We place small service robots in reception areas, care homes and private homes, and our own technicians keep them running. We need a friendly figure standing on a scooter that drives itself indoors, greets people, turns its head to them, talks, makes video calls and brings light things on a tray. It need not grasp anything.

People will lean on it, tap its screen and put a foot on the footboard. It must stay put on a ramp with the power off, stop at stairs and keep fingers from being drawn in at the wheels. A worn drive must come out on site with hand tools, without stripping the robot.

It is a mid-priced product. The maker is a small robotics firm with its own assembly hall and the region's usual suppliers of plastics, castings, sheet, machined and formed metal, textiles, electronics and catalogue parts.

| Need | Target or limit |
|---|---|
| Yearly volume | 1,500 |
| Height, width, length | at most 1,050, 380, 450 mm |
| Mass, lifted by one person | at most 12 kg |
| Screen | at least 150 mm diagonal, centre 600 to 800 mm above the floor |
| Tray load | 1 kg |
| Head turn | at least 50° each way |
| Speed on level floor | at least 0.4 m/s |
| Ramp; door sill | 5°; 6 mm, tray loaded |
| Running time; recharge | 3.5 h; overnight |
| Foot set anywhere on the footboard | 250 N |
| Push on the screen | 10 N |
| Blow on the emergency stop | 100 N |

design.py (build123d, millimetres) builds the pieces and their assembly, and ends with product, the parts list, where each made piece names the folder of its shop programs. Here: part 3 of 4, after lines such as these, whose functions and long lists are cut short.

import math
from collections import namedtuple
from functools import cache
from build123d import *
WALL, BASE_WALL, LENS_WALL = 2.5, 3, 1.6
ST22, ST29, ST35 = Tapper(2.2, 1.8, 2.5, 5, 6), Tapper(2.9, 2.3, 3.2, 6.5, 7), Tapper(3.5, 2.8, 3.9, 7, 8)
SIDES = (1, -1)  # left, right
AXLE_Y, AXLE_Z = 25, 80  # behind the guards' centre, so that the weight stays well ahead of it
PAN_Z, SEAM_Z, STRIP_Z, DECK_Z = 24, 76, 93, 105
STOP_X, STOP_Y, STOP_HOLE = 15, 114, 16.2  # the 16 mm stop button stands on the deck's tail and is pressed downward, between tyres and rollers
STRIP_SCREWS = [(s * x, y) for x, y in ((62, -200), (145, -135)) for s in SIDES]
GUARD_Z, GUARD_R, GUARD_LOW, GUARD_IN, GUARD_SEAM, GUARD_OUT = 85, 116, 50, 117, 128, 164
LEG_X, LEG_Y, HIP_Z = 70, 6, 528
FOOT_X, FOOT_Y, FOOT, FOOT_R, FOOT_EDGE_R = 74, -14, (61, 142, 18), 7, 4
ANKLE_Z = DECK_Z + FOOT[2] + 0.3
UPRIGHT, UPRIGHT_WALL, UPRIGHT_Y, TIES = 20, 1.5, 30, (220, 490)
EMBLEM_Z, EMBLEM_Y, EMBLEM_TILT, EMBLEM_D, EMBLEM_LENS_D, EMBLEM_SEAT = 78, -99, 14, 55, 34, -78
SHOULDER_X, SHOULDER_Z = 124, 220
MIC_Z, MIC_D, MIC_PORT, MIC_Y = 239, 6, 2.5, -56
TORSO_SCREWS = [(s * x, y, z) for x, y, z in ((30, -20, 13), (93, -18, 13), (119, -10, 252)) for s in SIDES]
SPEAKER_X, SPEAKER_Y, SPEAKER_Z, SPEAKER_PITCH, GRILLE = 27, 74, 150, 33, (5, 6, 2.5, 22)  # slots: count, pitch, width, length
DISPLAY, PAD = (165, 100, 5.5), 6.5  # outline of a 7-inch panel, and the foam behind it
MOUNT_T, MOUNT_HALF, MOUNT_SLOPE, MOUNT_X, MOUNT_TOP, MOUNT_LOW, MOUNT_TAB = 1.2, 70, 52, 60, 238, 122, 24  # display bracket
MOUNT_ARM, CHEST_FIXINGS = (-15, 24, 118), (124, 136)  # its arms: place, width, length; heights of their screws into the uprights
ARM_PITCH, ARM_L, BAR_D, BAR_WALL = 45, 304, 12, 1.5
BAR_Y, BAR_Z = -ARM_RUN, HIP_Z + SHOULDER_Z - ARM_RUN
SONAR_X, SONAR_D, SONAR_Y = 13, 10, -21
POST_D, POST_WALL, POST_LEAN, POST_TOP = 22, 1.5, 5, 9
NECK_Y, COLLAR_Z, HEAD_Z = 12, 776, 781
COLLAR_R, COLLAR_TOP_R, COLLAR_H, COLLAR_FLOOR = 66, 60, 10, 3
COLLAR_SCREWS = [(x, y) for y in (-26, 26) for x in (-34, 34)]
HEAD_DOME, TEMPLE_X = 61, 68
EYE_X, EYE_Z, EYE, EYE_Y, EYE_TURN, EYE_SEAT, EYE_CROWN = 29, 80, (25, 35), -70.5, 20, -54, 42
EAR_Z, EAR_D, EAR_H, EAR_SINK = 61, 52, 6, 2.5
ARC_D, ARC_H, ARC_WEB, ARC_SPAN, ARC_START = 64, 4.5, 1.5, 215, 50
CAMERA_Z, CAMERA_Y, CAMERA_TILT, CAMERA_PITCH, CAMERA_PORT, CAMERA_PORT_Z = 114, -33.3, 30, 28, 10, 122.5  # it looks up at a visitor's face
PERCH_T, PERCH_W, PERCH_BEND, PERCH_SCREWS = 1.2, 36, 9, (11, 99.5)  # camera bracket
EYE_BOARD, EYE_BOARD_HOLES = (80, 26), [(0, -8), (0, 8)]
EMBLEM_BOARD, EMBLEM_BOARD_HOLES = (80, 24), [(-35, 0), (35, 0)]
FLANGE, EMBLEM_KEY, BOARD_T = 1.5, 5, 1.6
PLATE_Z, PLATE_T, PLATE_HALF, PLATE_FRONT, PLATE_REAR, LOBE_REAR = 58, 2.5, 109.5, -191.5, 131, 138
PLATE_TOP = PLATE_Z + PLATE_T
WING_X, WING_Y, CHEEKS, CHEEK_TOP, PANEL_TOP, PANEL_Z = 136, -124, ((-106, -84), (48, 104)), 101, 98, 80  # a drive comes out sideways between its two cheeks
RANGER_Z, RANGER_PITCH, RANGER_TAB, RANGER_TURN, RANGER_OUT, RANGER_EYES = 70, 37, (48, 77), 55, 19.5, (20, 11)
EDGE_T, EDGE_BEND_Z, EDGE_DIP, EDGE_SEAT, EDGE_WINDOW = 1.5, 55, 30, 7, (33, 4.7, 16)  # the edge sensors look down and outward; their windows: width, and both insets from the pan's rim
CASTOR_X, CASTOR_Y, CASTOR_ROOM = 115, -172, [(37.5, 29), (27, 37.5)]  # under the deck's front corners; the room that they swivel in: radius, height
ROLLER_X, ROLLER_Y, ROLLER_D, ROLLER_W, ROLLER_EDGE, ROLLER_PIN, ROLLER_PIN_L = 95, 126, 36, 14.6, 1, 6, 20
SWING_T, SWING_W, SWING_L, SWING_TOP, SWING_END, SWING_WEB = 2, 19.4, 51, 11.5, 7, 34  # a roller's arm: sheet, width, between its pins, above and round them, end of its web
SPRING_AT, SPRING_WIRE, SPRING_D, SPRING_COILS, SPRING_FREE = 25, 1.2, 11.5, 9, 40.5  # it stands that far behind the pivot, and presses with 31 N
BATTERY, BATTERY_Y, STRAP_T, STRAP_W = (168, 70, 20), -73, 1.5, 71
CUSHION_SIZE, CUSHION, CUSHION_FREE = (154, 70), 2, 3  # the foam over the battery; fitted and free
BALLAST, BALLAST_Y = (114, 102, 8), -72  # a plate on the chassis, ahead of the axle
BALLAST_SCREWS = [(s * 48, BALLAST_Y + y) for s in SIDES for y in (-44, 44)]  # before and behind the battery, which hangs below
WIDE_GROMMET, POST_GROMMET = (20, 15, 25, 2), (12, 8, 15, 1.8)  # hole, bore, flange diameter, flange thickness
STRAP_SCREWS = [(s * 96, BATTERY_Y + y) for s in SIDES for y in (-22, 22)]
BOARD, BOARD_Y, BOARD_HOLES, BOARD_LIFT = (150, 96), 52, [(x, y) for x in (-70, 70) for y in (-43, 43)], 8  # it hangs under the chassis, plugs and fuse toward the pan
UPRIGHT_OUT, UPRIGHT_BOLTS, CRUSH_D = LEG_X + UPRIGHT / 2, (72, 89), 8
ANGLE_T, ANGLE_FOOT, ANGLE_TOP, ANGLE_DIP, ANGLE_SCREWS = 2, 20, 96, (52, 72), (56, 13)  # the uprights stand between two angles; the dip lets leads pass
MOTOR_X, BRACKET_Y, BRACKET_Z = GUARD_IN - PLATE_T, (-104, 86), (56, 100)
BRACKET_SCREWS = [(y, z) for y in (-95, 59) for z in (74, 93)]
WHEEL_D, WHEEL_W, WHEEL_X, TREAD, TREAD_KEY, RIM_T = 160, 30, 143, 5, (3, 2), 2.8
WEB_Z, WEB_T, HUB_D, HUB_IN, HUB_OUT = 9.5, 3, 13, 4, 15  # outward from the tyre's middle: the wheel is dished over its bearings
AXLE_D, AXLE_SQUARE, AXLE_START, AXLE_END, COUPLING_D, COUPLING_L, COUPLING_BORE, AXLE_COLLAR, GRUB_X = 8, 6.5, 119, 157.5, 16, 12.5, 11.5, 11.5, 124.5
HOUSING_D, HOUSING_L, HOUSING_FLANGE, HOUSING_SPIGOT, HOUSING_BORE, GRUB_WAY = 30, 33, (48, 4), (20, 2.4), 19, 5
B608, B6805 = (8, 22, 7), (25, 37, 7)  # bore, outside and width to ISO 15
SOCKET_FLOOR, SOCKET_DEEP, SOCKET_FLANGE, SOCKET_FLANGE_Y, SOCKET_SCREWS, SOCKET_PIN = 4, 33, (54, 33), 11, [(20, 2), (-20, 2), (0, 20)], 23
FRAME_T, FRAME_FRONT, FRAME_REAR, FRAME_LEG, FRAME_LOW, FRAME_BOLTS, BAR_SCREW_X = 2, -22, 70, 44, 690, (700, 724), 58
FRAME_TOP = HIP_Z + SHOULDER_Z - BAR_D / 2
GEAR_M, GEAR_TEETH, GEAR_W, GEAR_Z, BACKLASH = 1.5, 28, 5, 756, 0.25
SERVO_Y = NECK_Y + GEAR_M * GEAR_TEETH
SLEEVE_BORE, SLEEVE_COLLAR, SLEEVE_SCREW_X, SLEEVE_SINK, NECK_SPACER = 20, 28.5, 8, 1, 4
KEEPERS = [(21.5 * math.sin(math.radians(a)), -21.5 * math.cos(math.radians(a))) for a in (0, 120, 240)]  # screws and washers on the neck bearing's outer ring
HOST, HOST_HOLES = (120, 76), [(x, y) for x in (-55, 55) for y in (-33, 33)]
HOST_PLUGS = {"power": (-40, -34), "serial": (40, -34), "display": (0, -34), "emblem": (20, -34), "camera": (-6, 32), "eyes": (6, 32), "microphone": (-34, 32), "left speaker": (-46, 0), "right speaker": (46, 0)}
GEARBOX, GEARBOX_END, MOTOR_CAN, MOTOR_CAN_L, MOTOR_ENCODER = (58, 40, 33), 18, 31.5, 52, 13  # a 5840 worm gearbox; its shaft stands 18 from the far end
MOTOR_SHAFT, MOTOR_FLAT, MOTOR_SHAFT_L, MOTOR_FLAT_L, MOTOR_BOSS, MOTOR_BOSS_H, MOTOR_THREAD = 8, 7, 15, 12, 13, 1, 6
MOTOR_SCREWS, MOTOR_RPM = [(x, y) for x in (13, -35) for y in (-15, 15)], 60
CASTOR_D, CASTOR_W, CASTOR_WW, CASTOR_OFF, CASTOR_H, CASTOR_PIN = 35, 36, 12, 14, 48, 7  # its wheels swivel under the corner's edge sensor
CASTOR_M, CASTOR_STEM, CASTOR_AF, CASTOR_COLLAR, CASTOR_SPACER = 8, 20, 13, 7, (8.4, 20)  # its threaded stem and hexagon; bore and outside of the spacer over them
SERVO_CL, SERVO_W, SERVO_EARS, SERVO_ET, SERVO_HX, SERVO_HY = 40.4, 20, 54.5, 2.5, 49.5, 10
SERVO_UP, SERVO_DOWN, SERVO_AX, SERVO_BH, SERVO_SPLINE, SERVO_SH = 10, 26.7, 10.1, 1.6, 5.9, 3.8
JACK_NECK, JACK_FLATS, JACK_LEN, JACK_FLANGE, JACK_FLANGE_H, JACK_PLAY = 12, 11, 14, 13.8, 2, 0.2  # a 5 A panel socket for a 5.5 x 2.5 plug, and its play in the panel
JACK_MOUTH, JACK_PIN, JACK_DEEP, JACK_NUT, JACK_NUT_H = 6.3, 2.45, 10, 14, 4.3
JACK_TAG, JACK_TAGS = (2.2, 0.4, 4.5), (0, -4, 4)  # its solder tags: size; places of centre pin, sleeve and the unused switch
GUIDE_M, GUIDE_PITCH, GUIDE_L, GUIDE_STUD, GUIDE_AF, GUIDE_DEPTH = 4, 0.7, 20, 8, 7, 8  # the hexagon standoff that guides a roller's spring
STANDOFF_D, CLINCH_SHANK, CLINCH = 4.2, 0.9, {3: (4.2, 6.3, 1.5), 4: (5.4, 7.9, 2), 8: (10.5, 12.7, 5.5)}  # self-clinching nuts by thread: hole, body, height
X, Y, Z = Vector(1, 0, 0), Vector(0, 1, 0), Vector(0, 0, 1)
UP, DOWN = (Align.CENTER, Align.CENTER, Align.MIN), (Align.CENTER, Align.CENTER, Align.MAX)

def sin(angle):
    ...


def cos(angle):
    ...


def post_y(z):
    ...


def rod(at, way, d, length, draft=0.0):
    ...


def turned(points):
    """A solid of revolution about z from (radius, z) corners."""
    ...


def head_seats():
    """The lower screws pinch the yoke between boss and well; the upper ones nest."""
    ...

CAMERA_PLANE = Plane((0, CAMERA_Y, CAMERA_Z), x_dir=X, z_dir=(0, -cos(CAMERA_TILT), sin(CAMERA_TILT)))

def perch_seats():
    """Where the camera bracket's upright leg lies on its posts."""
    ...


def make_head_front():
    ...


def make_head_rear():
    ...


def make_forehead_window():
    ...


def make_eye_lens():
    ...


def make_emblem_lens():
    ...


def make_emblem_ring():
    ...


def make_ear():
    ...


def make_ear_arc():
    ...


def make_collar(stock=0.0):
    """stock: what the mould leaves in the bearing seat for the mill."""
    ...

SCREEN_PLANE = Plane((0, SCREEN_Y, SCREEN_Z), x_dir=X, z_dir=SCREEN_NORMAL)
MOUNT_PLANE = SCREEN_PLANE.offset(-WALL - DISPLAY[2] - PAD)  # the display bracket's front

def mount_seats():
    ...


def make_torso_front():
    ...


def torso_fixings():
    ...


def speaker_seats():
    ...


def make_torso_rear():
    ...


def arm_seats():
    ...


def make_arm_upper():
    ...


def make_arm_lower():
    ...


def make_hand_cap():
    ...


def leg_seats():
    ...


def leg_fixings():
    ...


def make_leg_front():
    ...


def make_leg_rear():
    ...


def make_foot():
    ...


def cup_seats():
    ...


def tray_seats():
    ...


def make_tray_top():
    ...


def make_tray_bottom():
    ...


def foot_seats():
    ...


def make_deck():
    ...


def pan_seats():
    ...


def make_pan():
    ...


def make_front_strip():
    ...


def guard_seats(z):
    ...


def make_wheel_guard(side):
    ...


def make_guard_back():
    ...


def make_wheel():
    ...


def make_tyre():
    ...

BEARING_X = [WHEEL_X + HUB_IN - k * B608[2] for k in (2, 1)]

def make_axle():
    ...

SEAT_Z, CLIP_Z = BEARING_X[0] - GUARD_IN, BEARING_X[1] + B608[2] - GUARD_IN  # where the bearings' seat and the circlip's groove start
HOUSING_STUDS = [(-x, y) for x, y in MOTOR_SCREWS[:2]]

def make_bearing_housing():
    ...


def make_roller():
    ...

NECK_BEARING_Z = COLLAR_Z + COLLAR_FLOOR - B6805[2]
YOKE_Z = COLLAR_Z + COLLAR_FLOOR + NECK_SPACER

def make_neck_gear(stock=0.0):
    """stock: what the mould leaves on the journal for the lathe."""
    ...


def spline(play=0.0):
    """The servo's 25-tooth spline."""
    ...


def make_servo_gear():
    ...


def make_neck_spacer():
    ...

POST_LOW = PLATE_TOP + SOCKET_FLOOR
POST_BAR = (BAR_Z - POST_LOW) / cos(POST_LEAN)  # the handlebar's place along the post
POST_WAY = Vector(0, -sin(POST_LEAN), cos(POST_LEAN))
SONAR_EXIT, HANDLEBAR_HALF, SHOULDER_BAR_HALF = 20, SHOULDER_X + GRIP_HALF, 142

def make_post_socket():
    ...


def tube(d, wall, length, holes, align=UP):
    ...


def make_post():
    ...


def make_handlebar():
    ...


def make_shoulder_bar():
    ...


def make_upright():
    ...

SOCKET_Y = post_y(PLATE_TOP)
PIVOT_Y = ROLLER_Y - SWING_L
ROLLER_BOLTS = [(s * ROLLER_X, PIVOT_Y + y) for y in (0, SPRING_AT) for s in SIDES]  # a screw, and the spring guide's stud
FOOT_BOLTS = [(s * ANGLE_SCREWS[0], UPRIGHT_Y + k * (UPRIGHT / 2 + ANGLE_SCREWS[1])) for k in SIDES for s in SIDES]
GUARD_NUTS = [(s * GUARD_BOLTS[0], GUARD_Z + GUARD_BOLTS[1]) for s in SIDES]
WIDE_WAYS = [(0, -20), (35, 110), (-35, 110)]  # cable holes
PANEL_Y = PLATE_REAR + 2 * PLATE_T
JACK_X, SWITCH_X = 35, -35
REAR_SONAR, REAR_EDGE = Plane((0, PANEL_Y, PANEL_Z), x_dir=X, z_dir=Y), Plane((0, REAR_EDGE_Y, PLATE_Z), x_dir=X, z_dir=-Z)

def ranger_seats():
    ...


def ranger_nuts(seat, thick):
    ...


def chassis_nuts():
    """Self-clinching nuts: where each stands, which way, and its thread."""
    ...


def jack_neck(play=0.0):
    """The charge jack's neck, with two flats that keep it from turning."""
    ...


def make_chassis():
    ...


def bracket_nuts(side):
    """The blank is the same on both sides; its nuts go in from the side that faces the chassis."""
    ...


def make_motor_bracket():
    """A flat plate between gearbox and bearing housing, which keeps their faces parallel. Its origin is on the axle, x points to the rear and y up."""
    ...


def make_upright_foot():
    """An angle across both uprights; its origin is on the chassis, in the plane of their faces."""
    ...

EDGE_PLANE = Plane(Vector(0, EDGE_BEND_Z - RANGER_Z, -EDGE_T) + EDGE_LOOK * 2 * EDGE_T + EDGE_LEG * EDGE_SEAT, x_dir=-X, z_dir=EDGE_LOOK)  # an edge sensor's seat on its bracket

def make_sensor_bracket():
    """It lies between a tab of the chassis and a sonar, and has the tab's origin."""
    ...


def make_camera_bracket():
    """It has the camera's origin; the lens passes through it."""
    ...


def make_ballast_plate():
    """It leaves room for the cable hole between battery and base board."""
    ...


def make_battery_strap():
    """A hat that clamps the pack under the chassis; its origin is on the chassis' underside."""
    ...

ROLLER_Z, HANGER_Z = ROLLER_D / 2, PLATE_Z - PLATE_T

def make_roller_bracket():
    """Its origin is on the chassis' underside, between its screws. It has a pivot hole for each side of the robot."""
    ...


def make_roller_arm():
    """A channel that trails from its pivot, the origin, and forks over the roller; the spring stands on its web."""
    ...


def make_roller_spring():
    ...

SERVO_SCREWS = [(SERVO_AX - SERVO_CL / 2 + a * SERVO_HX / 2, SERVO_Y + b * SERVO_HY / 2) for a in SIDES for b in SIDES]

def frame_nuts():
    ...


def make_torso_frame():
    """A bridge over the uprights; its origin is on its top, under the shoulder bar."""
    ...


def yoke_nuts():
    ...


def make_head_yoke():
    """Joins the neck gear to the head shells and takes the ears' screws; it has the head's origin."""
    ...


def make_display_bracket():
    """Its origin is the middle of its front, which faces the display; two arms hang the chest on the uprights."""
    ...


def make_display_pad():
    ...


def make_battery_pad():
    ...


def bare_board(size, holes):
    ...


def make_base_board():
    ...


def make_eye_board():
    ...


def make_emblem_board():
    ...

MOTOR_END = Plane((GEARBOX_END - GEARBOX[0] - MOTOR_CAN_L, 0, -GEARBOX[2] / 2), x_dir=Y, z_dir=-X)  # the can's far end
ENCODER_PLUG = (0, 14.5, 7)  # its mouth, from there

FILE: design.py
def make_gear_motor():
    """Its origin is on the shaft, on the gearbox's face."""
    with BuildPart() as motor:
        with Locations((GEARBOX_END, 0, 0)):
            Box(*GEARBOX, align=(Align.MAX, Align.CENTER, Align.MAX))
        fillet(motor.edges().filter_by(Axis.Z), 4)
        with Locations(*MOTOR_SCREWS):
            Hole(2, MOTOR_THREAD)
        Cylinder(MOTOR_BOSS / 2 - 0.01, MOTOR_BOSS_H, align=UP)
        Cylinder(MOTOR_SHAFT / 2 + 0.03, 2 * MOTOR_FLAT_L, mode=Mode.SUBTRACT)
        with Locations(MOTOR_END):
            Cylinder(MOTOR_CAN / 2, MOTOR_CAN_L, align=DOWN)
            Cylinder(5, 2.5, align=UP)
            with Locations((0, 0, 2.5)):  # Hall encoder: board, magnet and six-way plug
                Cylinder(MOTOR_CAN / 2 - 1, 1.6, align=UP)
                Cylinder(7, MOTOR_ENCODER - 2.5, align=UP)
            with Locations(ENCODER_PLUG):
                Box(15, 7, 6, align=(Align.CENTER, Align.MAX, Align.CENTER))
    return motor.part

def make_motor_shaft():
    with BuildPart() as shaft:
        with Locations((0, 0, 0.1 - MOTOR_FLAT_L)):
            Cylinder(MOTOR_SHAFT / 2 - 0.01, MOTOR_SHAFT_L + MOTOR_FLAT_L - 0.1, align=UP)
        chamfer(shaft.edges().group_by(Axis.Z)[-1], 0.4)
        with Locations((0, MOTOR_FLAT - MOTOR_SHAFT / 2, MOTOR_SHAFT_L - MOTOR_FLAT_L)):
            Box(MOTOR_SHAFT, MOTOR_SHAFT, MOTOR_FLAT_L, align=(Align.CENTER, Align.MIN, Align.MIN), mode=Mode.SUBTRACT)
    return shaft.part


def make_castor_mount():
    with BuildPart() as mount:
        Cylinder(CASTOR_M / 2, CASTOR_STEM, align=UP)
        chamfer(mount.edges().sort_by(Axis.Z)[-1], 1)
        with BuildSketch():
            RegularPolygon(CASTOR_AF / 2, 6, major_radius=False)
        extrude(amount=-CASTOR_COLLAR)
        Cylinder(CASTOR_PIN / 2, CASTOR_COLLAR + CASTOR_D * 0.45, align=DOWN)
    return mount.part


def on_castor_axle(y):
    return Locations(Location((CASTOR_OFF, y, CASTOR_D / 2 - CASTOR_H), (90, 0, 0)))


def make_castor_hood():
    """It lies between the wheels, and leaves their treads open."""
    gap = CASTOR_W - 2 * CASTOR_WW
    with BuildPart() as hood:
        with BuildSketch(Plane.XZ), Locations((CASTOR_OFF, CASTOR_D / 2 - CASTOR_H)):
            Circle(CASTOR_D / 2 - 1.5)
            Rectangle(3 * CASTOR_D, 3 * CASTOR_D, rotation=35, align=(Align.CENTER, Align.MAX), mode=Mode.SUBTRACT)
        extrude(amount=gap / 2, both=True)
        fillet(hood.edges().filter_by(GeomType.CIRCLE), 1.5)
        with Locations((0, 0, -CASTOR_COLLAR - 0.2)):
            Cylinder(gap / 2 + 1.5, CASTOR_D / 2, align=DOWN)
        with on_castor_axle(0):
            Cylinder(CASTOR_D * 0.3, gap)
        for s in SIDES:
            with on_castor_axle(s * (CASTOR_W + gap) / 4):
                Cylinder(CASTOR_D / 2 + 1, CASTOR_WW, mode=Mode.SUBTRACT)
        with on_castor_axle(0):
            Cylinder(3, CASTOR_W - 8)
        Cylinder(CASTOR_PIN / 2 + 0.1, 2 * (CASTOR_COLLAR + CASTOR_D * 0.45 + 0.2), mode=Mode.SUBTRACT)
    return hood.part


def make_castor_wheel():
    """From its inner face outward."""
    with BuildPart() as wheel:
        Cylinder(CASTOR_D / 2, CASTOR_WW - 0.3, align=UP)
        fillet(wheel.edges().filter_by(GeomType.CIRCLE), 2.5)
        Hole(3.1, CASTOR_WW - 4.2)
    return wheel.part


def make_servo_case():
    with BuildPart() as case:
        with Locations((SERVO_AX - SERVO_CL / 2, 0, (SERVO_UP - SERVO_DOWN) / 2)):
            Box(SERVO_CL, SERVO_W, SERVO_UP + SERVO_DOWN)
        fillet(case.edges().filter_by(Axis.Z), 1)
        with BuildSketch(), Locations((SERVO_AX - SERVO_CL / 2, 0)):
            RectangleRounded(SERVO_EARS, SERVO_W, 1.6)
            with GridLocations(SERVO_HX, SERVO_HY, 2, 2):
                Circle(2.2, mode=Mode.SUBTRACT)
        extrude(amount=SERVO_ET)
        with Locations((0, 0, SERVO_UP)):
            Cylinder(6.5, SERVO_BH, align=UP)
        with Locations((0, 0, SERVO_UP + SERVO_BH)):
            Hole(SERVO_SPLINE / 2 + 0.05, 2)
    return case.part


def make_servo_output():
    with BuildPart() as output:
        extrude(spline(), SERVO_SH + 2)
        Hole(1.5, SERVO_SH + 2)
    return output.part


def make_grommet(hole, bore, outside, lip):
    """The push-in kind: its lower lip is a cone."""
    with BuildPart() as grommet:
        with Locations((0, 0, PLATE_T)):
            Cylinder(outside / 2, lip, align=UP)
        fillet(grommet.edges().filter_by(GeomType.CIRCLE), 0.4 * lip)
        Cylinder(hole / 2, PLATE_T, align=UP)
        Cone(hole / 2 - 0.5, hole / 2 + 0.8, lip, align=DOWN)
        Hole(bore / 2, 10)
    return grommet.part


def make_cable_tie():
    """Drawn closed round an upright and the leads on its front."""
    half = UPRIGHT / 2
    with BuildPart() as tie:
        with BuildSketch():
            loop = Polygon((half, half), (-half, half), (-half, -half), (-5, -half - 3.8), (5, -half - 3.8), (half, -half), align=None)
            offset(amount=1)
            with Locations((half, 0)):
                Rectangle(4, 4.5, align=(Align.MIN, Align.CENTER))
            add(loop, mode=Mode.SUBTRACT)
        extrude(amount=2.5)
    return tie.part


def make_post_grommet():
    """As it sits, curved to the post's wall."""
    hole, bore, outside, lip = POST_GROMMET
    with BuildPart() as grommet:
        add(rod((0, 0, 0), X, outside, POST_D) & tube(POST_D + 2 * lip, POST_WALL + 2 * lip, 2 * outside, [], Align.CENTER))
        add(tube(POST_D, POST_WALL, 2 * outside, [((0, 0, 0), X, hole, POST_D)], Align.CENTER), mode=Mode.SUBTRACT)
        add(rod((0, 0, 0), X, bore, POST_D), mode=Mode.SUBTRACT)
    return grommet.part


def ring(bore, outside, width):
    with BuildPart() as part:
        Cylinder(outside / 2, width, align=UP)
        Hole(bore / 2, width)
    return part.part


def bearing_rings(bore, outside, width):
    """Inner and outer ring, with the standard's edges."""
    middle, edge = bore / 2 + 0.16 * (outside - bore), 0.3
    section = lambda seat, race, way: turned([(seat + way * edge, 0), (race, 0), (race, width), (seat + way * edge, width), (seat, width - edge), (seat, edge)])
    return section(bore / 2, middle, 1), section(outside / 2, middle + 0.05, -1)


def make_circlip():
    with BuildPart() as clip:  # DIN 472, 22 x 1
        with BuildSketch():
            Circle(B608[1] / 2 + 0.5)
            with Locations((0, -0.5)):
                Circle(B608[1] / 2 - 1.5, mode=Mode.SUBTRACT)
            with Locations((4.4, -8.4), (-4.4, -8.4)):
                Circle(2)
                Circle(1, mode=Mode.SUBTRACT)
            Rectangle(5.1, 23, align=(Align.CENTER, Align.MAX), mode=Mode.SUBTRACT)
        extrude(amount=1)
    return clip.part


def eared(width):
    """A sensor's body, its two ears and its plug; it looks along z."""
    with BuildPart() as body:
        with BuildSketch():
            SlotOverall(44.5, 7.5)
            with GridLocations(RANGER_PITCH, 1, 2, 1):
                Circle(1.6, mode=Mode.SUBTRACT)
        extrude(amount=1.5)
        Box(width, 13, 7.2, align=UP)
        with Locations((0, 9.4, 0)):
            Box(10, 6, 5, align=UP)
    return body.part


def make_ranger():
    """Sharp GP2Y0A41 distance sensor."""
    with BuildPart() as sensor:
        add(eared(29.5))
        Box(29.5, 8.4, 13, align=UP)
        with Locations(*((s * RANGER_EYES[0] / 2, 0, 13) for s in SIDES)):
            Cylinder(3, 0.5, align=UP)
    return sensor.part


def make_base_sonar():
    with BuildPart() as sonar:
        add(eared(31))
        with GridLocations(RANGER_EYES[0], 1, 2, 1):
            Cylinder(SONAR_D / 2, 14, align=UP)
    return sonar.part


def make_sonar():
    with BuildPart() as sonar:
        Box(44, 15, BOARD_T, align=DOWN)
        with Locations(*((s * SONAR_X, 0, 0) for s in SIDES)):
            Cylinder(SONAR_D / 2, 8.5, align=UP)
        with Locations((SONAR_X + 4, -4, -BOARD_T)):
            Box(8, 5, 4, align=DOWN)
    return sonar.part


def make_battery():
    with BuildPart() as pack:  # nine 18650 cells side by side, shrink-wrapped with their protection board
        Box(*BATTERY, align=DOWN)
        fillet(pack.edges().filter_by(Axis.Y), 6)
    return pack.part


def make_display():
    with BuildPart() as panel:
        Box(*DISPLAY, align=DOWN)
    return panel.part


def make_host():
    with BuildPart() as host:
        add(bare_board(HOST, HOST_HOLES))
        with Locations((-10, 4, BOARD_T)):
            Box(36, 36, 6, align=UP)  # processor under its heat sink
        with Locations(*((x, y, BOARD_T) for x, y in HOST_PLUGS.values())):
            Box(10, 5, 6, align=UP)
    return host.part


def make_camera():
    with BuildPart() as camera:
        with BuildSketch():
            RectangleRounded(CAMERA_PITCH + 6, 11, 2)
            with GridLocations(CAMERA_PITCH, 1, 2, 1):
                Circle(ST22.clear / 2, mode=Mode.SUBTRACT)
        extrude(amount=-1)
        Box(10, 9, 5, align=UP)
        Cylinder(4, 16, align=UP)
        with Locations((0, -2, -1)):
            Box(8, 4, 4, align=DOWN)
    return camera.part


def make_speaker():
    """It sounds along z."""
    with BuildPart() as speaker:
        with BuildSketch():
            RectangleRounded(40, 40, 3)
            with GridLocations(SPEAKER_PITCH, SPEAKER_PITCH, 2, 2):
                Circle(1.6, mode=Mode.SUBTRACT)
        extrude(amount=-1)
        add(turned([(0, -19), (15, -19), (15, -9), (12, -9), (18, -1), (0, -1)]))
        add(turned([(0, -4), (5, -4), (16, 0), (0, 0)]), mode=Mode.SUBTRACT)
    return speaker.part


def make_microphone():
    with BuildPart() as capsule:
        Cylinder(MIC_D / 2, 2.7, align=UP)
    return capsule.part


def make_main_switch():
    with BuildPart() as switch:
        Box(19, 12.7, 11, align=DOWN)
        Box(21, 15, 2, align=UP)
        with Locations(Location((0, 0, 2), (0, 10, 0))):
            Box(16, 10, 3.2)
        with Locations((3.5, 0, -11), (-3.5, 0, -11)):
            Box(0.8, 4.8, 6.1, align=DOWN)
    return switch.part


def make_jack():
    with BuildPart() as body:
        extrude(jack_neck(), -JACK_LEN)
        Cylinder(JACK_FLANGE / 2, JACK_FLANGE_H, align=UP)
        chamfer(body.edges().group_by(Axis.Z)[-1], 0.5)
        with Locations((0, 0, JACK_FLANGE_H)):
            Hole(JACK_MOUTH / 2, JACK_DEEP)
    return body.part


def make_jack_contacts():
    with BuildPart() as contacts:
        with Locations((0, 0, JACK_FLANGE_H - JACK_DEEP)):
            Cylinder(JACK_PIN / 2, JACK_DEEP - 1, align=UP)
        fillet(contacts.edges().group_by(Axis.Z)[-1], 0.3 * JACK_PIN)
        with Locations(*((0, y, -JACK_LEN) for y in JACK_TAGS)):
            Box(*JACK_TAG, align=DOWN)
    return contacts.part


def make_stop_body():
    with BuildPart() as body:
        add(turned([(0, -28), (7.5, -28), (7.5, -10), (8, -10), (8, 0), (10, 0), (10, 5), (5.1, 5), (5.1, -6), (0, -6)]))
        with Locations((3, 0, -28), (-3, 0, -28)):
            Box(0.5, 2.8, 6, align=DOWN)
    return body.part


def make_stop_head():
    with BuildPart() as head:
        add(turned([(0, -2), (5, -2), (5, 13), (15, 13), (15, 27), (0, 27)]))
        fillet(head.edges().sort_by(Axis.Z)[-1], 6)
    return head.part


# ======== Screws and nuts
def screw(d, length, head_d, head_h, tip, key=0.0):
    """With a hexagon socket of size key, or else a cross recess."""
    with BuildPart() as part:
        Cylinder(head_d / 2, head_h, align=UP)
        fillet(part.edges().sort_by(Axis.Z)[-1], min(head_h, head_d / 2) * (0.1 if head_h >= d else 0.55))
        add(turned([(0, -length), (tip[0] / 2, -length), (d / 2, tip[1] - length), (d / 2, 0), (0, 0)]))
        with BuildSketch(Plane.XY.offset(head_h)):
            if key:
                RegularPolygon(key / 2, 6, major_radius=False)
            else:
                Rectangle(d, d / 4)
                Rectangle(d / 4, d)
        extrude(amount=-0.55 * head_h, mode=Mode.SUBTRACT)
    return part.part


def tapping(d, length):
    return screw(d, length, 1.9 * d, 0.83 * d, (0.2 * d, 0.8 * d))


def cap_screw(d, length):
    return screw(d, length, 1.5 * d + 1, d, (0.77 * d, 0.12 * d), {3: 2.5, 4: 3, 5: 4}[d])


def button_screw(d, length):
    return screw(d, length, 1.9 * d, 0.55 * d, (0.77 * d, 0.12 * d), {3: 2, 4: 2.5}[d])


def make_set_screw():
    with BuildPart() as part:
        add(turned([(0, -5), (1.55, -5), (2, -4.5), (2, 0), (0, 0)]))
        with BuildSketch():
            RegularPolygon(1, 6, major_radius=False)
        extrude(amount=-2, mode=Mode.SUBTRACT)
    return part.part


def make_shoulder_screw():
    with BuildPart() as part:  # ISO 7379, 6 x 20
        add(screw(ROLLER_PIN, ROLLER_PIN_L, 10, 4.5, (ROLLER_PIN - 0.1, 0.05), 3))
        add(rod((0, 0, -ROLLER_PIN_L), -Z, 5, 9.5))
    return part.part


def make_guide_standoff():
    up, down = (Align.CENTER, Align.CENTER, Align.MIN), (Align.CENTER, Align.CENTER, Align.MAX)
    with BuildPart() as standoff:
        Cylinder(0.59 * GUIDE_AF, GUIDE_L, align=up)
        chamfer(standoff.edges().filter_by(GeomType.CIRCLE), 0.08 * GUIDE_AF)  # turned ends, which cut the hexagon's corners
        with BuildSketch():
            RegularPolygon(GUIDE_AF / 2, 6, major_radius=False, rotation=30)
        extrude(amount=GUIDE_L, mode=Mode.INTERSECT)
        with Locations((0, 0, GUIDE_L)):
            Cylinder(GUIDE_M / 2, GUIDE_DEPTH, align=down, mode=Mode.SUBTRACT)  # female thread, at its major diameter
        Cylinder(GUIDE_M / 2 - 0.65 * GUIDE_PITCH, 1.5 * GUIDE_PITCH, align=down)  # undercut
        with Locations((0, 0, -1.5 * GUIDE_PITCH)):
            Cylinder(GUIDE_M / 2, GUIDE_STUD - 1.5 * GUIDE_PITCH, align=down)  # stud
        chamfer(standoff.edges().group_by(Axis.Z)[0], 0.6 * GUIDE_PITCH)
    return standoff.part


def make_lock_nut(d, flats, high, overall):
    with BuildPart() as part:  # ISO 10511
        add(nut(d, flats, high))
        add(turned([(0, 0), (flats / 2, 0), (0.58 * flats, 0.5), (0.58 * flats, high - 0.5), (flats / 2, high), (0, high)]), mode=Mode.INTERSECT)
        add(turned([(d / 2, high), (0.47 * flats, high), (0.47 * flats, overall - 0.7), (0.4 * flats, overall), (d / 2, overall)]))
    return part.part


def make_stud():
    return turned([(0, 0), (2, 0), (2, 11.5), (1.55, 12), (0, 12)])


def make_clinch_nut(d):
    shank, body, high = CLINCH[d]
    return turned([(d / 2, -CLINCH_SHANK), (shank / 2, -CLINCH_SHANK), (shank / 2, 0), (body / 2, 0), (body / 2, high), (d / 2, high)])


def nut(d, flats, high):
    with BuildPart() as part:
        with BuildSketch():
            RegularPolygon(flats / 2, 6, major_radius=False)
            Circle(d / 2, mode=Mode.SUBTRACT)
        extrude(amount=high)
    return part.part


# ======== Places
def seat(at, way, x=None):
    """A piece's origin at a point, its z along way; a screw's head lies that way."""
    return Location(Plane(at, x_dir=x, z_dir=way))


def on_axle(side, x, y=AXLE_Y, z=AXLE_Z):
    """z points outward along the axle, y up."""
    return seat((side * x, y, z), X * side, Y * side)


def names(piece, first, last=None):
    return [f"{piece}-{k}" for k in range(first, (last or first) + 1)]


if __name__ == "__main__":
    TORSO, HEAD_AT, TRAY, COLLAR_AT = Pos(0, 0, HIP_Z), Pos(0, NECK_Y, HEAD_Z), Pos(0, BAR_Y, BAR_Z), Pos(0, NECK_Y, COLLAR_Z)
    LEGS = [Pos(s * LEG_X, LEG_Y, ANKLE_Z) for s in SIDES]
    ARM_WAY, ARM_UP = Vector(0, -cos(ARM_PITCH), -sin(ARM_PITCH)), Vector(0, -sin(ARM_PITCH), cos(ARM_PITCH))
    ARMS = [seat((s * SHOULDER_X, 0, HIP_Z + SHOULDER_Z), ARM_UP, ARM_WAY) for s in SIDES]
    POST = seat((0, post_y(POST_LOW), POST_LOW), POST_WAY, X)
    GUARDS = [on_axle(s, GUARD_SEAM, 0, GUARD_Z) for s in SIDES]
    MOTORS = [seat((s * MOTOR_X, AXLE_Y, AXLE_Z), X * s, Y) for s in SIDES]
    MOTOR_BRACKETS = [seat((x, AXLE_Y, AXLE_Z), X, Y) for x in (MOTOR_X, -GUARD_IN)]
    SWINGS = [Pos(s * ROLLER_X, PIVOT_Y, ROLLER_Z) for s in SIDES]
    SPRINGS = [at * Pos(0, SPRING_AT, SWING_TOP) for at in SWINGS]
    CASTORS = [seat((s * CASTOR_X, CASTOR_Y, CASTOR_H), Z, Y) for s in SIDES]
    EARS = [HEAD_AT * seat((s * TEMPLE_X, 0, EAR_Z), X * s, Y * s) for s in SIDES]
    TABS = [Location(p) for p in ranger_seats()]
    RANGERS = [*(at * Location(EDGE_PLANE) * Rot(0, 0, turn) for at, turn in zip(TABS, (0, 180, 180))), Location(REAR_EDGE)]  # front, left, right, rear; over the castors their plugs point up
    BASE_SONARS = [*(at * Pos(0, 0, EDGE_T) for at in TABS), Location(REAR_SONAR)]
    MOUNT = TORSO * Location(MOUNT_PLANE)
    HOST_AT = MOUNT * seat((0, 0, -BOARD_LIFT), -Z, -X)
    BOARD_AT = seat((0, BOARD_Y, PLATE_TOP - BOARD_LIFT), -Z, X)
    EYE_BOARD_AT = HEAD_AT * seat((0, EYE_SEAT + FLANGE + BOARD_T, EYE_Z), -Y, X)
    EMBLEM_BOARD_AT = TORSO * seat((0, EMBLEM_SEAT + FLANGE + BOARD_T, EMBLEM_Z), -Y, X)
    SPEAKERS = [TORSO * seat((s * SPEAKER_X, SPEAKER_Y, SPEAKER_Z), Y, X) for s in SIDES]
    SERVO, HALF_TOOTH = Pos(0, SERVO_Y, FRAME_TOP), Rot(0, 0, 180 / GEAR_TEETH)
    SONAR = TRAY * seat((0, SONAR_Y, 0), -Y, X)
    CAMERA = HEAD_AT * Location(CAMERA_PLANE)
    SWITCH, JACK = (seat((x, PANEL_Y, PANEL_Z), Y, across) for x, across in ((SWITCH_X, X), (JACK_X, Z)))
    STOP = Pos(STOP_X, STOP_Y, DECK_Z)
    SHEETS = (("Chassis-1", Pos(), chassis_nuts()), ("Torso frame-1", Pos(0, 0, FRAME_TOP), frame_nuts()), ("Head yoke-1", HEAD_AT, yoke_nuts()),
              *((f"Sensor bracket-{k}", at, ranger_nuts(EDGE_PLANE, EDGE_T)) for k, at in enumerate(TABS, 1)),
              *((f"Motor bracket-{k}", at, bracket_nuts(s)) for k, (at, s) in enumerate(zip(MOTOR_BRACKETS, SIDES), 1)))
    NUTS = {size: [(sheet, place * seat(at, way)) for sheet, place, nuts in SHEETS for at, way, d in nuts if d == size] for size in CLINCH}
    sunk = lambda at, way: seat(Vector(at) + way * WALL, way)  # a screw at the bottom of its well
    on_pin = lambda side, x, y, way=1: seat((side * (ROLLER_X + x), y, ROLLER_Z), X * side * way)

    motor, motor_shaft, motor_bracket, upright = make_gear_motor(), make_motor_shaft(), make_motor_bracket(), make_upright()
    upright_foot, sensor_bracket, base_sonar, roller_bracket, roller, roller_pin = make_upright_foot(), make_sensor_bracket(), make_base_sonar(), make_roller_bracket(), make_roller(), make_shoulder_screw()
    roller_arm, roller_spring, spring_guide, roller_washer = make_roller_arm(), make_roller_spring(), make_guide_standoff(), ring(5.3, 10, 1)
    axle, housing, wheel, tyre, circlip, set_screw = make_axle(), make_bearing_housing(), make_wheel(), make_tyre(), make_circlip(), make_set_screw()
    (inner_608, outer_608), (inner_6805, outer_6805), stud, washer = bearing_rings(*B608), bearing_rings(*B6805), make_stud(), ring(4.3, 12, 1)
    castor_mount, castor_hood, castor_wheel, castor_spacer, ranger = make_castor_mount(), make_castor_hood(), make_castor_wheel(), ring(*CASTOR_SPACER, PLATE_Z - CASTOR_H), make_ranger()
    guard_back, foot, leg_front, leg_rear = make_guard_back(), make_foot(), make_leg_front(), make_leg_rear()
    arm_upper, arm_lower, hand_cap, speaker = make_arm_upper(), make_arm_lower(), make_hand_cap(), make_speaker()
    eye_lens, ear, ear_arc, standoff = make_eye_lens(), make_ear(), make_ear_arc(), ring(3, STANDOFF_D, BOARD_LIFT)
    lock_m4, lock_m5 = make_lock_nut(4, 7, 3.2, 5), make_lock_nut(5, 8, 4.7, 6.2)
    wide_grommet, cable_tie, clinch_m3, clinch_m4, clinch_m8 = make_grommet(*WIDE_GROMMET), make_cable_tie(), make_clinch_nut(3), make_clinch_nut(4), make_clinch_nut(8)
    crush_sleeve, keeper_washer = ring(5.3, CRUSH_D, UPRIGHT - UPRIGHT_WALL), ring(3.2, 9, 0.8)
    st22x6, st29x9, st29x22, st35x9, st35x13, st42x9, st48x16 = (tapping(*size) for size in ((2.2, 6.5), (2.9, 9.5), (2.9, 22), (3.5, 9.5), (3.5, 13), (4.2, 9.5), (4.8, 16)))
    m3x6, m3x8, m3x12, m3x30, m4x6, m4x8, m4x10, m4x14 = (button_screw(*size) for size in ((3, 6), (3, 8), (3, 12), (3, 30), (4, 6), (4, 8), (4, 10), (4, 14)))
    cap4x12, cap4x16, cap5x30, cap5x35 = (cap_screw(*size) for size in ((4, 12), (4, 16), (5, 30), (5, 35)))
    LOW_ROWS, HIGH_ROWS = ([(s, z) for s in SIDES for z in rows] for rows in (UPRIGHT_BOLTS, FRAME_BOLTS))

    assembly = Compound(children=[
        Pos() * make_chassis(),  # Chassis-1
        *[seat((x, BOARD_Y + y, PLATE_TOP), -Z) * standoff for x, y in BOARD_HOLES],  # Standoff
        *[at * clinch_m3 for _, at in NUTS[3]],  # Clinch nut M3
        *[at * clinch_m4 for _, at in NUTS[4]],  # Clinch nut M4
        *[at * clinch_m8 for _, at in NUTS[8]],  # Clinch nut M8
        *[Pos(x, y, PLATE_Z) * wide_grommet for x, y in WIDE_WAYS],  # Wide grommet
        Pos(0, 0, PLATE_TOP) * make_ballast_plate(),  # Ballast plate-1
        *[Pos(x, y, PLATE_TOP + BALLAST[2]) * m4x14 for x, y in BALLAST_SCREWS],  # Ballast screw
        BOARD_AT * make_base_board(),  # Base board-1
        *[BOARD_AT * Pos(x, y, BOARD_T) * m3x6 for x, y in BOARD_HOLES],  # Board screw
        Pos(0, BATTERY_Y, PLATE_Z - CUSHION) * make_battery(),  # Battery-1
        Pos(0, BATTERY_Y, PLATE_Z - CUSHION) * make_battery_pad(),  # Battery pad-1
        Pos(0, BATTERY_Y, PLATE_Z) * make_battery_strap(),  # Battery strap-1
        *[seat((x, y, PLATE_Z - STRAP_T), -Z) * m4x6 for x, y in STRAP_SCREWS],  # Strap screw
        SWITCH * make_main_switch(),  # Main switch-1
        JACK * make_jack(),  # Charge jack-1
        JACK * make_jack_contacts(),  # Jack contacts-1
        JACK * Pos(0, 0, -PLATE_T - JACK_NUT_H) * nut(JACK_NECK, JACK_NUT, JACK_NUT_H),  # Jack nut-1
        STOP * make_stop_body(),  # Stop button-1
        STOP * make_stop_head(),  # Stop button head-1
        STOP * Pos(0, 0, -BASE_WALL - 4) * ring(16, 20, 4),  # Stop button nut-1
        *[at * ranger for at in RANGERS],  # Distance sensor
        *[at * sensor_bracket for at in TABS],  # Sensor bracket
        *[at * base_sonar for at in BASE_SONARS],  # Base sonar
        *[at * Pos(s * RANGER_PITCH / 2, 0, 1.5) * m3x6 for at in (*RANGERS, BASE_SONARS[-1]) for s in SIDES],  # Sensor screw
        *[at * Pos(s * RANGER_PITCH / 2, 0, 1.5) * m3x8 for at in BASE_SONARS[:-1] for s in SIDES],  # Sonar screw
        *[at * castor_mount for at in CASTORS],  # Castor mount
        *[at * castor_hood for at in CASTORS],  # Castor hood
        *[at * seat((CASTOR_OFF, s * (CASTOR_W / 2 - CASTOR_WW + 0.3), CASTOR_D / 2 - CASTOR_H), Y * s) * castor_wheel for at in CASTORS for s in SIDES],  # Castor wheel
        *[at * castor_spacer for at in CASTORS],  # Castor spacer
        *[seat((s * ROLLER_X, PIVOT_Y + SPRING_AT / 2, PLATE_Z), Z, X * s) * roller_bracket for s in SIDES],  # Roller bracket
        *[seat((x, y, HANGER_Z), -Z) * m4x8 for x, y in ROLLER_BOLTS[:2]],  # Roller bracket screw
        *[seat((x, y, HANGER_Z), -Z, X) * spring_guide for x, y in ROLLER_BOLTS[2:]],  # Spring guide
        *[at * roller_spring for at in SPRINGS],  # Roller spring
        *[at * roller_arm for at in SWINGS],  # Roller arm
        *[at * seat((0, 0, -SWING_T), -Z) * m4x14 for at in SPRINGS],  # Roller setting screw
        *[on_pin(s, ROLLER_PIN_L / 2, PIVOT_Y) * roller_pin for s in SIDES],  # Pivot pin
        *[on_pin(s, -ROLLER_PIN_L / 2 - PLATE_T, PIVOT_Y, -1) * lock_m5 for s in SIDES],  # Pivot nut
        *[on_pin(s, -ROLLER_W / 2, ROLLER_Y) * roller for s in SIDES],  # Anti-tip roller
        *[on_pin(s, ROLLER_PIN_L / 2, ROLLER_Y) * roller_pin for s in SIDES],  # Roller pin
        *[on_pin(s, -ROLLER_PIN_L / 2, ROLLER_Y, -1) * roller_washer for s in SIDES],  # Roller washer
        *[on_pin(s, -ROLLER_PIN_L / 2 - 1, ROLLER_Y, -1) * lock_m5 for s in SIDES],  # Roller nut
        *[at * motor_bracket for at in MOTOR_BRACKETS],  # Motor bracket
        *[on_axle(s, GUARD_IN, y, z) * m4x8 for s in SIDES for y, z in BRACKET_SCREWS],  # Bracket screw
        *[at * motor for at in MOTORS],  # Gear motor
        *[on_axle(s, MOTOR_X) * motor_shaft for s in SIDES],  # Motor shaft
        *[at * Pos(x, y, PLATE_T) * m4x8 for at in MOTORS for x, y in MOTOR_SCREWS[2:]],  # Motor screw
        *[on_axle(s, GUARD_IN) * housing for s in SIDES],  # Bearing housing
        *[at * Pos(x, y, PLATE_T + HOUSING_FLANGE[1]) * cap4x12 for at in MOTORS for x, y in MOTOR_SCREWS[:2]],  # Housing screw
        *[at * Pos(x, y) * stud for at in MOTORS for x, y in HOUSING_STUDS],  # Housing stud
        *[at * Pos(x, y, PLATE_T + HOUSING_FLANGE[1]) * lock_m4 for at in MOTORS for x, y in HOUSING_STUDS],  # Housing nut
        *[on_axle(s, x) * outer_608 for s in SIDES for x in BEARING_X],  # Wheel bearing outer ring
        *[on_axle(s, x) * inner_608 for s in SIDES for x in BEARING_X],  # Wheel bearing inner ring
        *[on_axle(s, GUARD_IN + CLIP_Z) * circlip for s in SIDES],  # Circlip
        *[on_axle(s, AXLE_START) * axle for s in SIDES],  # Axle
        *[Pos(s * GRUB_X, AXLE_Y, AXLE_Z + MOTOR_FLAT - MOTOR_SHAFT / 2 + 5) * set_screw for s in SIDES],  # Set screw
        *[on_axle(s, WHEEL_X) * wheel for s in SIDES],  # Wheel
        *[on_axle(s, WHEEL_X) * tyre for s in SIDES],  # Tyre
        *[on_axle(s, WHEEL_X + HUB_OUT) * washer for s in SIDES],  # Wheel washer
        *[on_axle(s, WHEEL_X + HUB_OUT + 1) * m4x8 for s in SIDES],  # Wheel screw
        *[Pos(s * LEG_X, UPRIGHT_Y, PLATE_TOP) * upright for s in SIDES],  # Upright
        *[seat((0, UPRIGHT_Y + s * UPRIGHT / 2, PLATE_TOP), Z, X * s) * upright_foot for s in SIDES],  # Upright foot
        *[Pos(x, y, PLATE_TOP + ANGLE_T) * m4x8 for x, y in FOOT_BOLTS],  # Upright foot screw
        *[seat((s * LEG_X, UPRIGHT_Y + UPRIGHT / 2, z), -Y) * crush_sleeve for s, z in LOW_ROWS],  # Crush sleeve
        *[seat((s * LEG_X - UPRIGHT / 2, UPRIGHT_Y, z), X) * crush_sleeve for s, z in HIGH_ROWS],  # Crush sleeve
        *[seat((s * LEG_X, UPRIGHT_Y - UPRIGHT / 2 - ANGLE_T, z), -Y) * cap5x35 for s, z in LOW_ROWS],  # Upright foot bolt
        *[seat((s * (UPRIGHT_OUT + FRAME_T), UPRIGHT_Y, z), X * s) * cap5x30 for s, z in HIGH_ROWS],  # Upright bolt
        *[seat((s * LEG_X, UPRIGHT_Y + UPRIGHT / 2 + ANGLE_T, z), Y) * lock_m5 for s, z in LOW_ROWS],  # Upright nut
        *[seat((s * (UPRIGHT_OUT - UPRIGHT), UPRIGHT_Y, z), X * -s) * lock_m5 for s, z in HIGH_ROWS],  # Upright nut
        *[Pos(s * LEG_X, UPRIGHT_Y, z) * cable_tie for s in SIDES for z in TIES],  # Cable tie
        POST * make_post_socket(),  # Post socket-1
        *[Pos(x, SOCKET_Y + y, POST_LOW) * m4x10 for x, y in SOCKET_SCREWS],  # Socket screw
        POST * make_post(),  # Post-1
        POST * Pos(0, 0, POST_BAR - SONAR_EXIT) * make_post_grommet(),  # Post grommet-1
        POST * seat((POST_D / 2 + 3.33, 0, SOCKET_PIN), X) * st42x9,  # Post screw-1
        Pos() * make_deck(),  # Deck-1
        Pos() * make_front_strip(),  # Front strip-1
        *[seat((x, y, STRIP_Z - 2), -Z) * st29x9 for x, y in STRIP_SCREWS],  # Strip screw
        Pos() * make_pan(),  # Pan-1
        *[sunk(at, -Z) * st48x16 for at in pan_seats()],  # Pan screw
        *[at * Rot(0, 180, 0) * guard_back for at in GUARDS],  # Guard back
        *[on_axle(s, GUARD_IN + WALL, y, z) * m4x8 for s in SIDES for y, z in GUARD_NUTS],  # Guard back screw
        GUARDS[0] * make_wheel_guard(1),  # Left wheel guard-1
        GUARDS[1] * make_wheel_guard(-1),  # Right wheel guard-1
        *[at * sunk(spot, Z) * st29x9 for at in GUARDS for spot in guard_seats(4)],  # Guard screw

        *[Pos(s * FOOT_X, FOOT_Y, DECK_Z) * foot for s in SIDES],  # Foot
        *[seat((x, y, DECK_Z - BASE_WALL), -Z) * st35x13 for x, y in foot_seats()],  # Foot screw
        *[at * leg_front for at in LEGS],  # Leg front
        *[at * leg_rear for at in LEGS],  # Leg rear
        *[at * sunk(spot, Y) * st35x13 for at in LEGS for spot in leg_seats()],  # Leg screw
        *[at * sunk(spot, Y) * st35x9 for at in LEGS for spot in leg_fixings()],  # Leg fixing screw
        TRAY * make_tray_bottom(),  # Tray bottom-1
        TRAY * make_tray_top(),  # Tray top-1
        SONAR * make_sonar(),  # Sonar-1
        *[TRAY * sunk(at, way) * st29x9 for spots, way in ((cup_seats(), Z), (tray_seats(), -Z)) for at in spots],  # Tray screw
        seat((0, BAR_Y, BAR_Z), X) * make_handlebar(),  # Handlebar-1
        *[seat((s * HANDLEBAR_HALF, BAR_Y, BAR_Z), X * s) * hand_cap for s in SIDES],  # Hand cap
        *[at * arm_upper for at in ARMS],  # Arm upper shell
        *[at * arm_lower for at in ARMS],  # Arm lower shell
        *[at * sunk(spot, -Z) * st29x9 for at in ARMS for spot in arm_seats()],  # Arm screw
        *[at * sunk((0, 0, -BAR_D / 2), -Z) * st29x22 for at in ARMS],  # Shoulder screw
        TORSO * make_torso_front(),  # Torso front-1
        TORSO * make_torso_rear(),  # Torso rear-1
        *[TORSO * sunk(at, Y) * st35x13 for at in TORSO_SCREWS],  # Torso screw
        *[TORSO * sunk(at, Y) * st35x9 for at in torso_fixings()],  # Torso fixing screw
        TORSO * Location(SCREEN_PLANE.offset(-WALL)) * make_display(),  # Display-1
        MOUNT * make_display_pad(),  # Display pad-1
        MOUNT * make_display_bracket(),  # Display bracket-1
        *[TORSO * seat(Vector(at) + Y * MOUNT_T, Y) * st29x9 for at in mount_seats()],  # Display screw
        *[TORSO * seat((s * (UPRIGHT_OUT + MOUNT_T), UPRIGHT_Y, z), X * s) * st35x9 for s in SIDES for z in CHEST_FIXINGS],  # Chest screw
        *[MOUNT * seat((x, y, 0), -Z) * standoff for x, y in HOST_HOLES],  # Standoff
        HOST_AT * make_host(),  # Host board-1
        *[HOST_AT * Pos(x, y, BOARD_T) * m3x6 for x, y in HOST_HOLES],  # Board screw
        TORSO * seat((0, MIC_Y, MIC_Z), Y) * make_microphone(),  # Microphone-1
        TORSO * Pos(0, EMBLEM_SEAT, EMBLEM_Z) * make_emblem_ring(),  # Emblem ring-1
        TORSO * Pos(0, EMBLEM_SEAT, EMBLEM_Z) * make_emblem_lens(),  # Emblem lens-1
        EMBLEM_BOARD_AT * make_emblem_board(),  # Emblem board-1
        *[at * seat((x, y, 0), -Z) * st29x9 for at, holes in ((EMBLEM_BOARD_AT, EMBLEM_BOARD_HOLES), (EYE_BOARD_AT, EYE_BOARD_HOLES)) for x, y in holes],  # Light board screw
        *[at * speaker for at in SPEAKERS],  # Speaker
        *[TORSO * seat(Vector(at) - Y, -Y) * st29x9 for at in speaker_seats()],  # Speaker screw
        Pos(0, 0, FRAME_TOP) * make_torso_frame(),  # Torso frame-1
        on_axle(1, 0, 0, HIP_Z + SHOULDER_Z) * make_shoulder_bar(),  # Shoulder bar-1
        *[Pos(s * BAR_SCREW_X, 0, FRAME_TOP + BAR_D) * cap4x16 for s in SIDES],  # Bar screw
        SERVO * make_servo_case(),  # Servo-1
        SERVO * Pos(0, 0, SERVO_UP + SERVO_BH - 2) * HALF_TOOTH * make_servo_output(),  # Servo output-1
        *[Pos(x, y, FRAME_TOP + SERVO_ET) * m3x6 for x, y in SERVO_SCREWS],  # Servo screw
        Pos(0, SERVO_Y, GEAR_Z) * HALF_TOOTH * make_servo_gear(),  # Servo gear-1
        SERVO * Pos(0, 0, SERVO_UP + SERVO_BH + SERVO_SH + 2) * m3x6,  # Servo gear screw-1
        COLLAR_AT * make_collar(),  # Collar-1
        *[seat((x, NECK_Y + y, FRAME_TOP - FRAME_T), -Z) * st35x13 for x, y in COLLAR_SCREWS],  # Collar screw
        Pos(0, NECK_Y, NECK_BEARING_Z) * outer_6805,  # Neck bearing outer ring-1
        Pos(0, NECK_Y, NECK_BEARING_Z) * inner_6805,  # Neck bearing inner ring-1
        *[COLLAR_AT * Pos(x, y, COLLAR_FLOOR) * keeper_washer for x, y in KEEPERS],  # Keeper washer
        *[COLLAR_AT * Pos(x, y, COLLAR_FLOOR + 0.8) * st29x9 for x, y in KEEPERS],  # Keeper screw
        Pos(0, NECK_Y, GEAR_Z) * make_neck_gear(),  # Neck gear-1
        Pos(0, NECK_Y, YOKE_Z - NECK_SPACER) * make_neck_spacer(),  # Neck spacer-1
        *[seat((s * SLEEVE_SCREW_X, NECK_Y, GEAR_Z + SLEEVE_SINK), -Z) * m3x30 for s in SIDES],  # Neck screw
        HEAD_AT * make_head_yoke(),  # Head yoke-1
        HEAD_AT * make_head_front(),  # Head front-1
        HEAD_AT * make_head_rear(),  # Head rear-1
        *[HEAD_AT * sunk(at, Y) * st35x13 for spots in head_seats() for at in spots],  # Head screw
        HEAD_AT * make_forehead_window(),  # Forehead window-1
        *[HEAD_AT * Pos(s * EYE_X, EYE_SEAT, EYE_Z) * Rot(0, 90 - 90 * s, 0) * eye_lens for s in SIDES],  # Eye lens
        EYE_BOARD_AT * make_eye_board(),  # Eye board-1
        CAMERA * make_camera(),  # Camera-1
        *[CAMERA * seat((s * CAMERA_PITCH / 2, 0, -1), -Z) * st22x6 for s in SIDES],  # Camera screw
        CAMERA * make_camera_bracket(),  # Camera bracket-1
        *[HEAD_AT * seat(Vector(at) + Y * PERCH_T, Y) * st29x9 for at in perch_seats()],  # Camera bracket screw
        *[at * Rot(0, 0, 90 + s * ARC_START - ARC_SPAN * (s > 0)) * ear_arc for at, s in zip(EARS, SIDES)],  # Ear arc
        *[at * Pos(0, 0, ARC_WEB) * ear for at in EARS],  # Ear
        *[at * Pos(0, 0, ARC_WEB + EAR_SINK) * m3x12 for at in EARS],  # Ear screw
    ])

    WHITE, BLUE, DARK, BLACK, VIOLET = "white plastic", "#0a55e0 plastic", "#2b3240 plastic", "black plastic", "#6a30dc plastic"
    STEEL, ALU, ACETAL = "steel DC01", "aluminium 6063-T6", "acetal (POM)"

    def made(material, finish, *pieces, **more):
        return {name: {"folder": name.lower().replace(" ", "_").replace("-", "_"), "material": material, "finish": finish, **more} for name in pieces}

    def standard(size, *pieces, **more):
        return {name: {"bought": size, **more} for name in pieces}

    def unit(name, material, finish, grams, *threads, **more):
        return {"bought": name, "material": material, "finish": finish, "grams": grams, **({"threads": list(threads)} if threads else {}), **more}

    def thread(d, start, end, pitch=None, male=False):
        return {"male": male, "d": d, "pitch": pitch or {3: 0.5, 4: 0.7, 5: 0.8, 8: 1.25}[d], "from": list(start), "to": list(end)}

    def point(place, *at):
        return [round(v, 2) for v in (place * Pos(*at)).position]

    def put(copies, way=None, travel=40, **more):
        return {"put": [copies] if isinstance(copies, str) else copies, **({"from": list(way), "travel": travel} if way is not None else {}), **more}

    def group(name, steps, way=None, travel=40, **more):
        return [{"group": name, "steps": steps}, put("@" + name, way, travel, **more)]

    def facing(place):
        return Plane(place).z_dir

    MOTOR = f"self-locking worm gear motor 58 x 40, 12 V 14 W, {MOTOR_RPM} rpm, 1 N m, shaft 8 mm, Hall encoder"
    CASTOR = "swivel castor with open twin 35 mm wheels on an M8 x 20 stem with a locking patch, 25 kg"
    SERVO_NAME = "digital servo 40 x 20 mm with metal gears, 180 deg, 5 V 2 A, 1.6 N m at stall"
    JACK_NAME = "DC barrel socket, panel 5.5 x 2.5, M12, 24 V 5 A"
    STOP_NAME = "latching emergency stop switch for a 16 mm hole, 30 mm mushroom, 1 NC, 12 V 5 A"

    pieces = {
        **made("ABS", WHITE, "Head front", "Head rear", "Ear", "Collar", "Torso front", "Torso rear", "Tray top", "Tray bottom", "Hand cap"),
        **made("ABS", BLUE, "Arm upper shell", "Arm lower shell", "Leg front", "Leg rear", "Foot", "Ear arc"),
        **made("ABS", DARK, "Deck", "Left wheel guard", "Right wheel guard", "Guard back"),
        **made("ABS", BLACK, "Pan"),
        **made("ABS", "#12143c plastic", "Emblem ring"),
        **made("PC", VIOLET, "Eye lens", "Emblem lens"),
        **made("PC", "#101012 plastic", "Forehead window"),
        **made("PC", "#5a1c1e plastic", "Front strip"),
        **made("TPE", "black rubber", "Tyre"),
        **made("PA6-GF30", BLACK, "Wheel", "Post socket"),
        **made(ACETAL, WHITE, "Neck gear", "Servo gear", "Neck spacer", "Anti-tip roller"),
        **made("foam", "black foam", "Display pad", "Battery pad"),
        **made(STEEL, "zinc steel", "Chassis", "Motor bracket", "Upright foot", "Battery strap", "Roller bracket", "Roller arm", "Sensor bracket", "Torso frame", "Head yoke", "Display bracket", "Camera bracket"),
        **made("free-cutting steel 11SMnPb30", "blackened steel", "Axle"),
        **made("spring steel", "steel", "Roller spring"),
        **made("steel S235JR", "zinc steel", "Ballast plate"),
        **made("aluminium 6061-T6", "aluminium", "Bearing housing"),
        **made(ALU, "aluminium", "Post", "Upright", "Handlebar", "Shoulder bar"),
        **made("FR4", "green plastic", "Base board", "Eye board", "Emblem board"),
        "Gear motor": unit(MOTOR, "steel", "zinc steel", 400, *(thread(4, (x, y, 0), (x, y, -MOTOR_THREAD)) for x, y in MOTOR_SCREWS)),
        "Motor shaft": unit(MOTOR, "steel", "steel", 10),
        "Castor mount": unit(CASTOR, "zinc steel", "zinc steel", 21, thread(CASTOR_M, (0, 0, 0), (0, 0, CASTOR_STEM), male=True)),
        "Castor hood": unit(CASTOR, "pa6", BLACK, 11),
        "Castor wheel": unit(CASTOR, "pa6", BLACK, 6.5),
        "Castor spacer": unit("round spacer 8.4 x 20 x 10", "aluminium", "aluminium", 7),
        "Clinch nut M8": unit("self-clinching nut M8, for a 10.5 mm hole", "steel", "zinc steel", 3.5, thread(8, (0, 0, -CLINCH_SHANK), (0, 0, CLINCH[8][2]))),
        "Servo": unit(SERVO_NAME, "pa6, glass-filled", BLACK, 58),
        "Servo output": unit(SERVO_NAME, "brass", "brass", 1, thread(3, (0, 0, SERVO_SH + 2), (0, 0, 0))),
        "Stop button": unit(STOP_NAME, "pa6", BLACK, 10, thread(16, (0, 0, -10), (0, 0, 0), 1, True)),
        "Stop button head": unit(STOP_NAME, "pa6", "red plastic", 6),
        "Stop button nut": unit("ring nut M16 x 1 of the stop button", "pa6", "grey plastic", 1.5, thread(16, (0, 0, 0), (0, 0, 4), 1)),
        "Charge jack": unit(JACK_NAME, "pa6, glass-filled", BLACK, 2.01, thread(JACK_NECK, (0, 0, -JACK_LEN), (0, 0, 0), 1, True)),
        "Jack contacts": unit(JACK_NAME, "brass, nickel-plated", "nickel", 0.55),
        "Jack nut": unit("panel nut M12 x 1 of the charge jack", "brass, nickel-plated", "nickel", 2.07, thread(JACK_NECK, (0, 0, 0), (0, 0, JACK_NUT_H), 1)),
        "Battery": unit("lithium-ion battery pack 3S3P 18650, 11.1 V 8 Ah, with protection board and thermistor", "cells in PVC wrap", "blue plastic", 470),
        "Display": unit("7-inch TFT touch display 1024 x 600, 165 x 100, 5 V 2.5 W", "glass", "#1c2624 plastic", 160),
        "Host board": unit("Android single-board computer 120 x 76 with Wi-Fi, LVDS, 5 V serial port and 2 x 3 W amplifier, 12 V 7 W, wide-range input", "FR4", "green plastic", 75),
        "Camera": unit("USB camera module 34 x 11, 5 V 0.6 W", "FR4", BLACK, 4),
        "Microphone": unit("electret microphone, 6 mm can with leads, 2 V 0.5 mA", "aluminium", "aluminium", 0.2),
        "Speaker": unit("loudspeaker 40 mm in a square steel frame, 4 ohm, 3 W", "zinc steel", "zinc steel", 45),
        "Sonar": unit("ultrasonic range sensor module, 10 mm transducers, 5 V 15 mA", "FR4", BLACK, 6),
        "Base sonar": unit("ultrasonic obstacle sensor in a housing with two ears, 10 mm transducers, 80 deg beam, 3 to 150 cm, 5 V 15 mA", "ABS", BLACK, 8),
        "Distance sensor": unit("infrared distance sensor GP2Y0A41SK0F, 5 V 12 mA", "ABS", BLACK, 4),
        "Circlip": unit("bore circlip DIN 472 22 x 1, groove 23 x 1.1", "spring steel", "blackened spring steel", 1, flexible=True),
        "Crush sleeve": unit("round spacer 5.3 x 8 x 18.5", "steel", "zinc steel", 4),
        "Wide grommet": unit("push-in rubber grommet for a 20 mm hole, 20 x 15, 2.5 mm panel", "rubber", "black rubber", 2, flexible=True),
        "Cable tie": unit("cable tie 2.5 x 160, nylon, 80 N", "pa6", "white plastic", 0.3, flexible=True),
        "Post grommet": unit("rubber grommet for a 12 mm hole, 12 x 8, 1.5 mm panel", "rubber", "black rubber", 1, flexible=True),
        "Keeper washer": unit("large washer ISO 7093 M3", "steel", "zinc steel", 0.35),
        "Wheel washer": unit("large washer ISO 7093 M4", "steel", "zinc steel", 0.8),
        **{name: unit("shoulder screw ISO 7379 6 x 20, M5", "steel", "blackened steel", 8.2, thread(5, (0, 0, -ROLLER_PIN_L), (0, 0, -ROLLER_PIN_L - 9.5), male=True)) for name in ("Roller pin", "Pivot pin")},
        "Spring guide": unit("male-female hexagon standoff M4 x 20 + 8, 7 across flats, brass", "brass", "brass", 7.21,
                             thread(GUIDE_M, (0, 0, -1.5 * GUIDE_PITCH), (0, 0, -GUIDE_STUD), male=True), thread(GUIDE_M, (0, 0, GUIDE_L), (0, 0, GUIDE_L - GUIDE_DEPTH))),
        **standard("ISO7089 M5", "Roller washer"),
        **standard("SWITCH rocker", "Main switch"),
        **standard("BEARING 608", "Wheel bearing outer ring", "Wheel bearing inner ring"),
        **standard("BEARING 6805", "Neck bearing outer ring", "Neck bearing inner ring"),
        **standard("STANDOFF M3x8", "Standoff"),
        **standard("CLINCH M3", "Clinch nut M3"),
        **standard("CLINCH M4", "Clinch nut M4"),
        **standard("STUD M4x12", "Housing stud"),
        # Motor, housing, set, wheel, roller setting, servo gear and neck screws are bought with a nylon locking patch, which these names leave out
        **standard("ISO7380 M3x6", "Sensor screw", "Board screw", "Servo screw", "Servo gear screw"),
        **standard("ISO7380 M3x8", "Sonar screw"),
        **standard("ISO7380 M3x12", "Ear screw"),
        **standard("ISO7380 M4x6", "Strap screw"),
        **standard("ISO7380 M4x8", "Castor screw", "Roller bracket screw", "Bracket screw", "Motor screw", "Upright foot screw", "Guard back screw", "Wheel screw"),
        **standard("ISO7380 M4x10", "Socket screw"),
        **standard("ISO7380 M4x14", "Roller setting screw", "Ballast screw"),
        **standard("ISO7380 M3x30", "Neck screw"),
        **standard("ISO4762 M4x12", "Housing screw"),
        **standard("ISO4762 M4x16", "Bar screw"),
        **standard("ISO4762 M5x30", "Upright bolt"),
        **standard("ISO4762 M5x35", "Upright foot bolt"),
        **standard("ISO10511 M4", "Housing nut"),
        **standard("ISO7040 M5", "Upright nut", "Roller nut", "Pivot nut"),
        **standard("ISO4026 M4x5", "Set screw"),
        **standard("TAPPING 2.2x6.5", "Camera screw"),
        **standard("TAPPING 2.9x9.5", "Strip screw", "Guard screw", "Tray screw", "Arm screw", "Display screw", "Light board screw", "Speaker screw", "Keeper screw", "Camera bracket screw"),
        **standard("TAPPING 2.9x22", "Shoulder screw"),
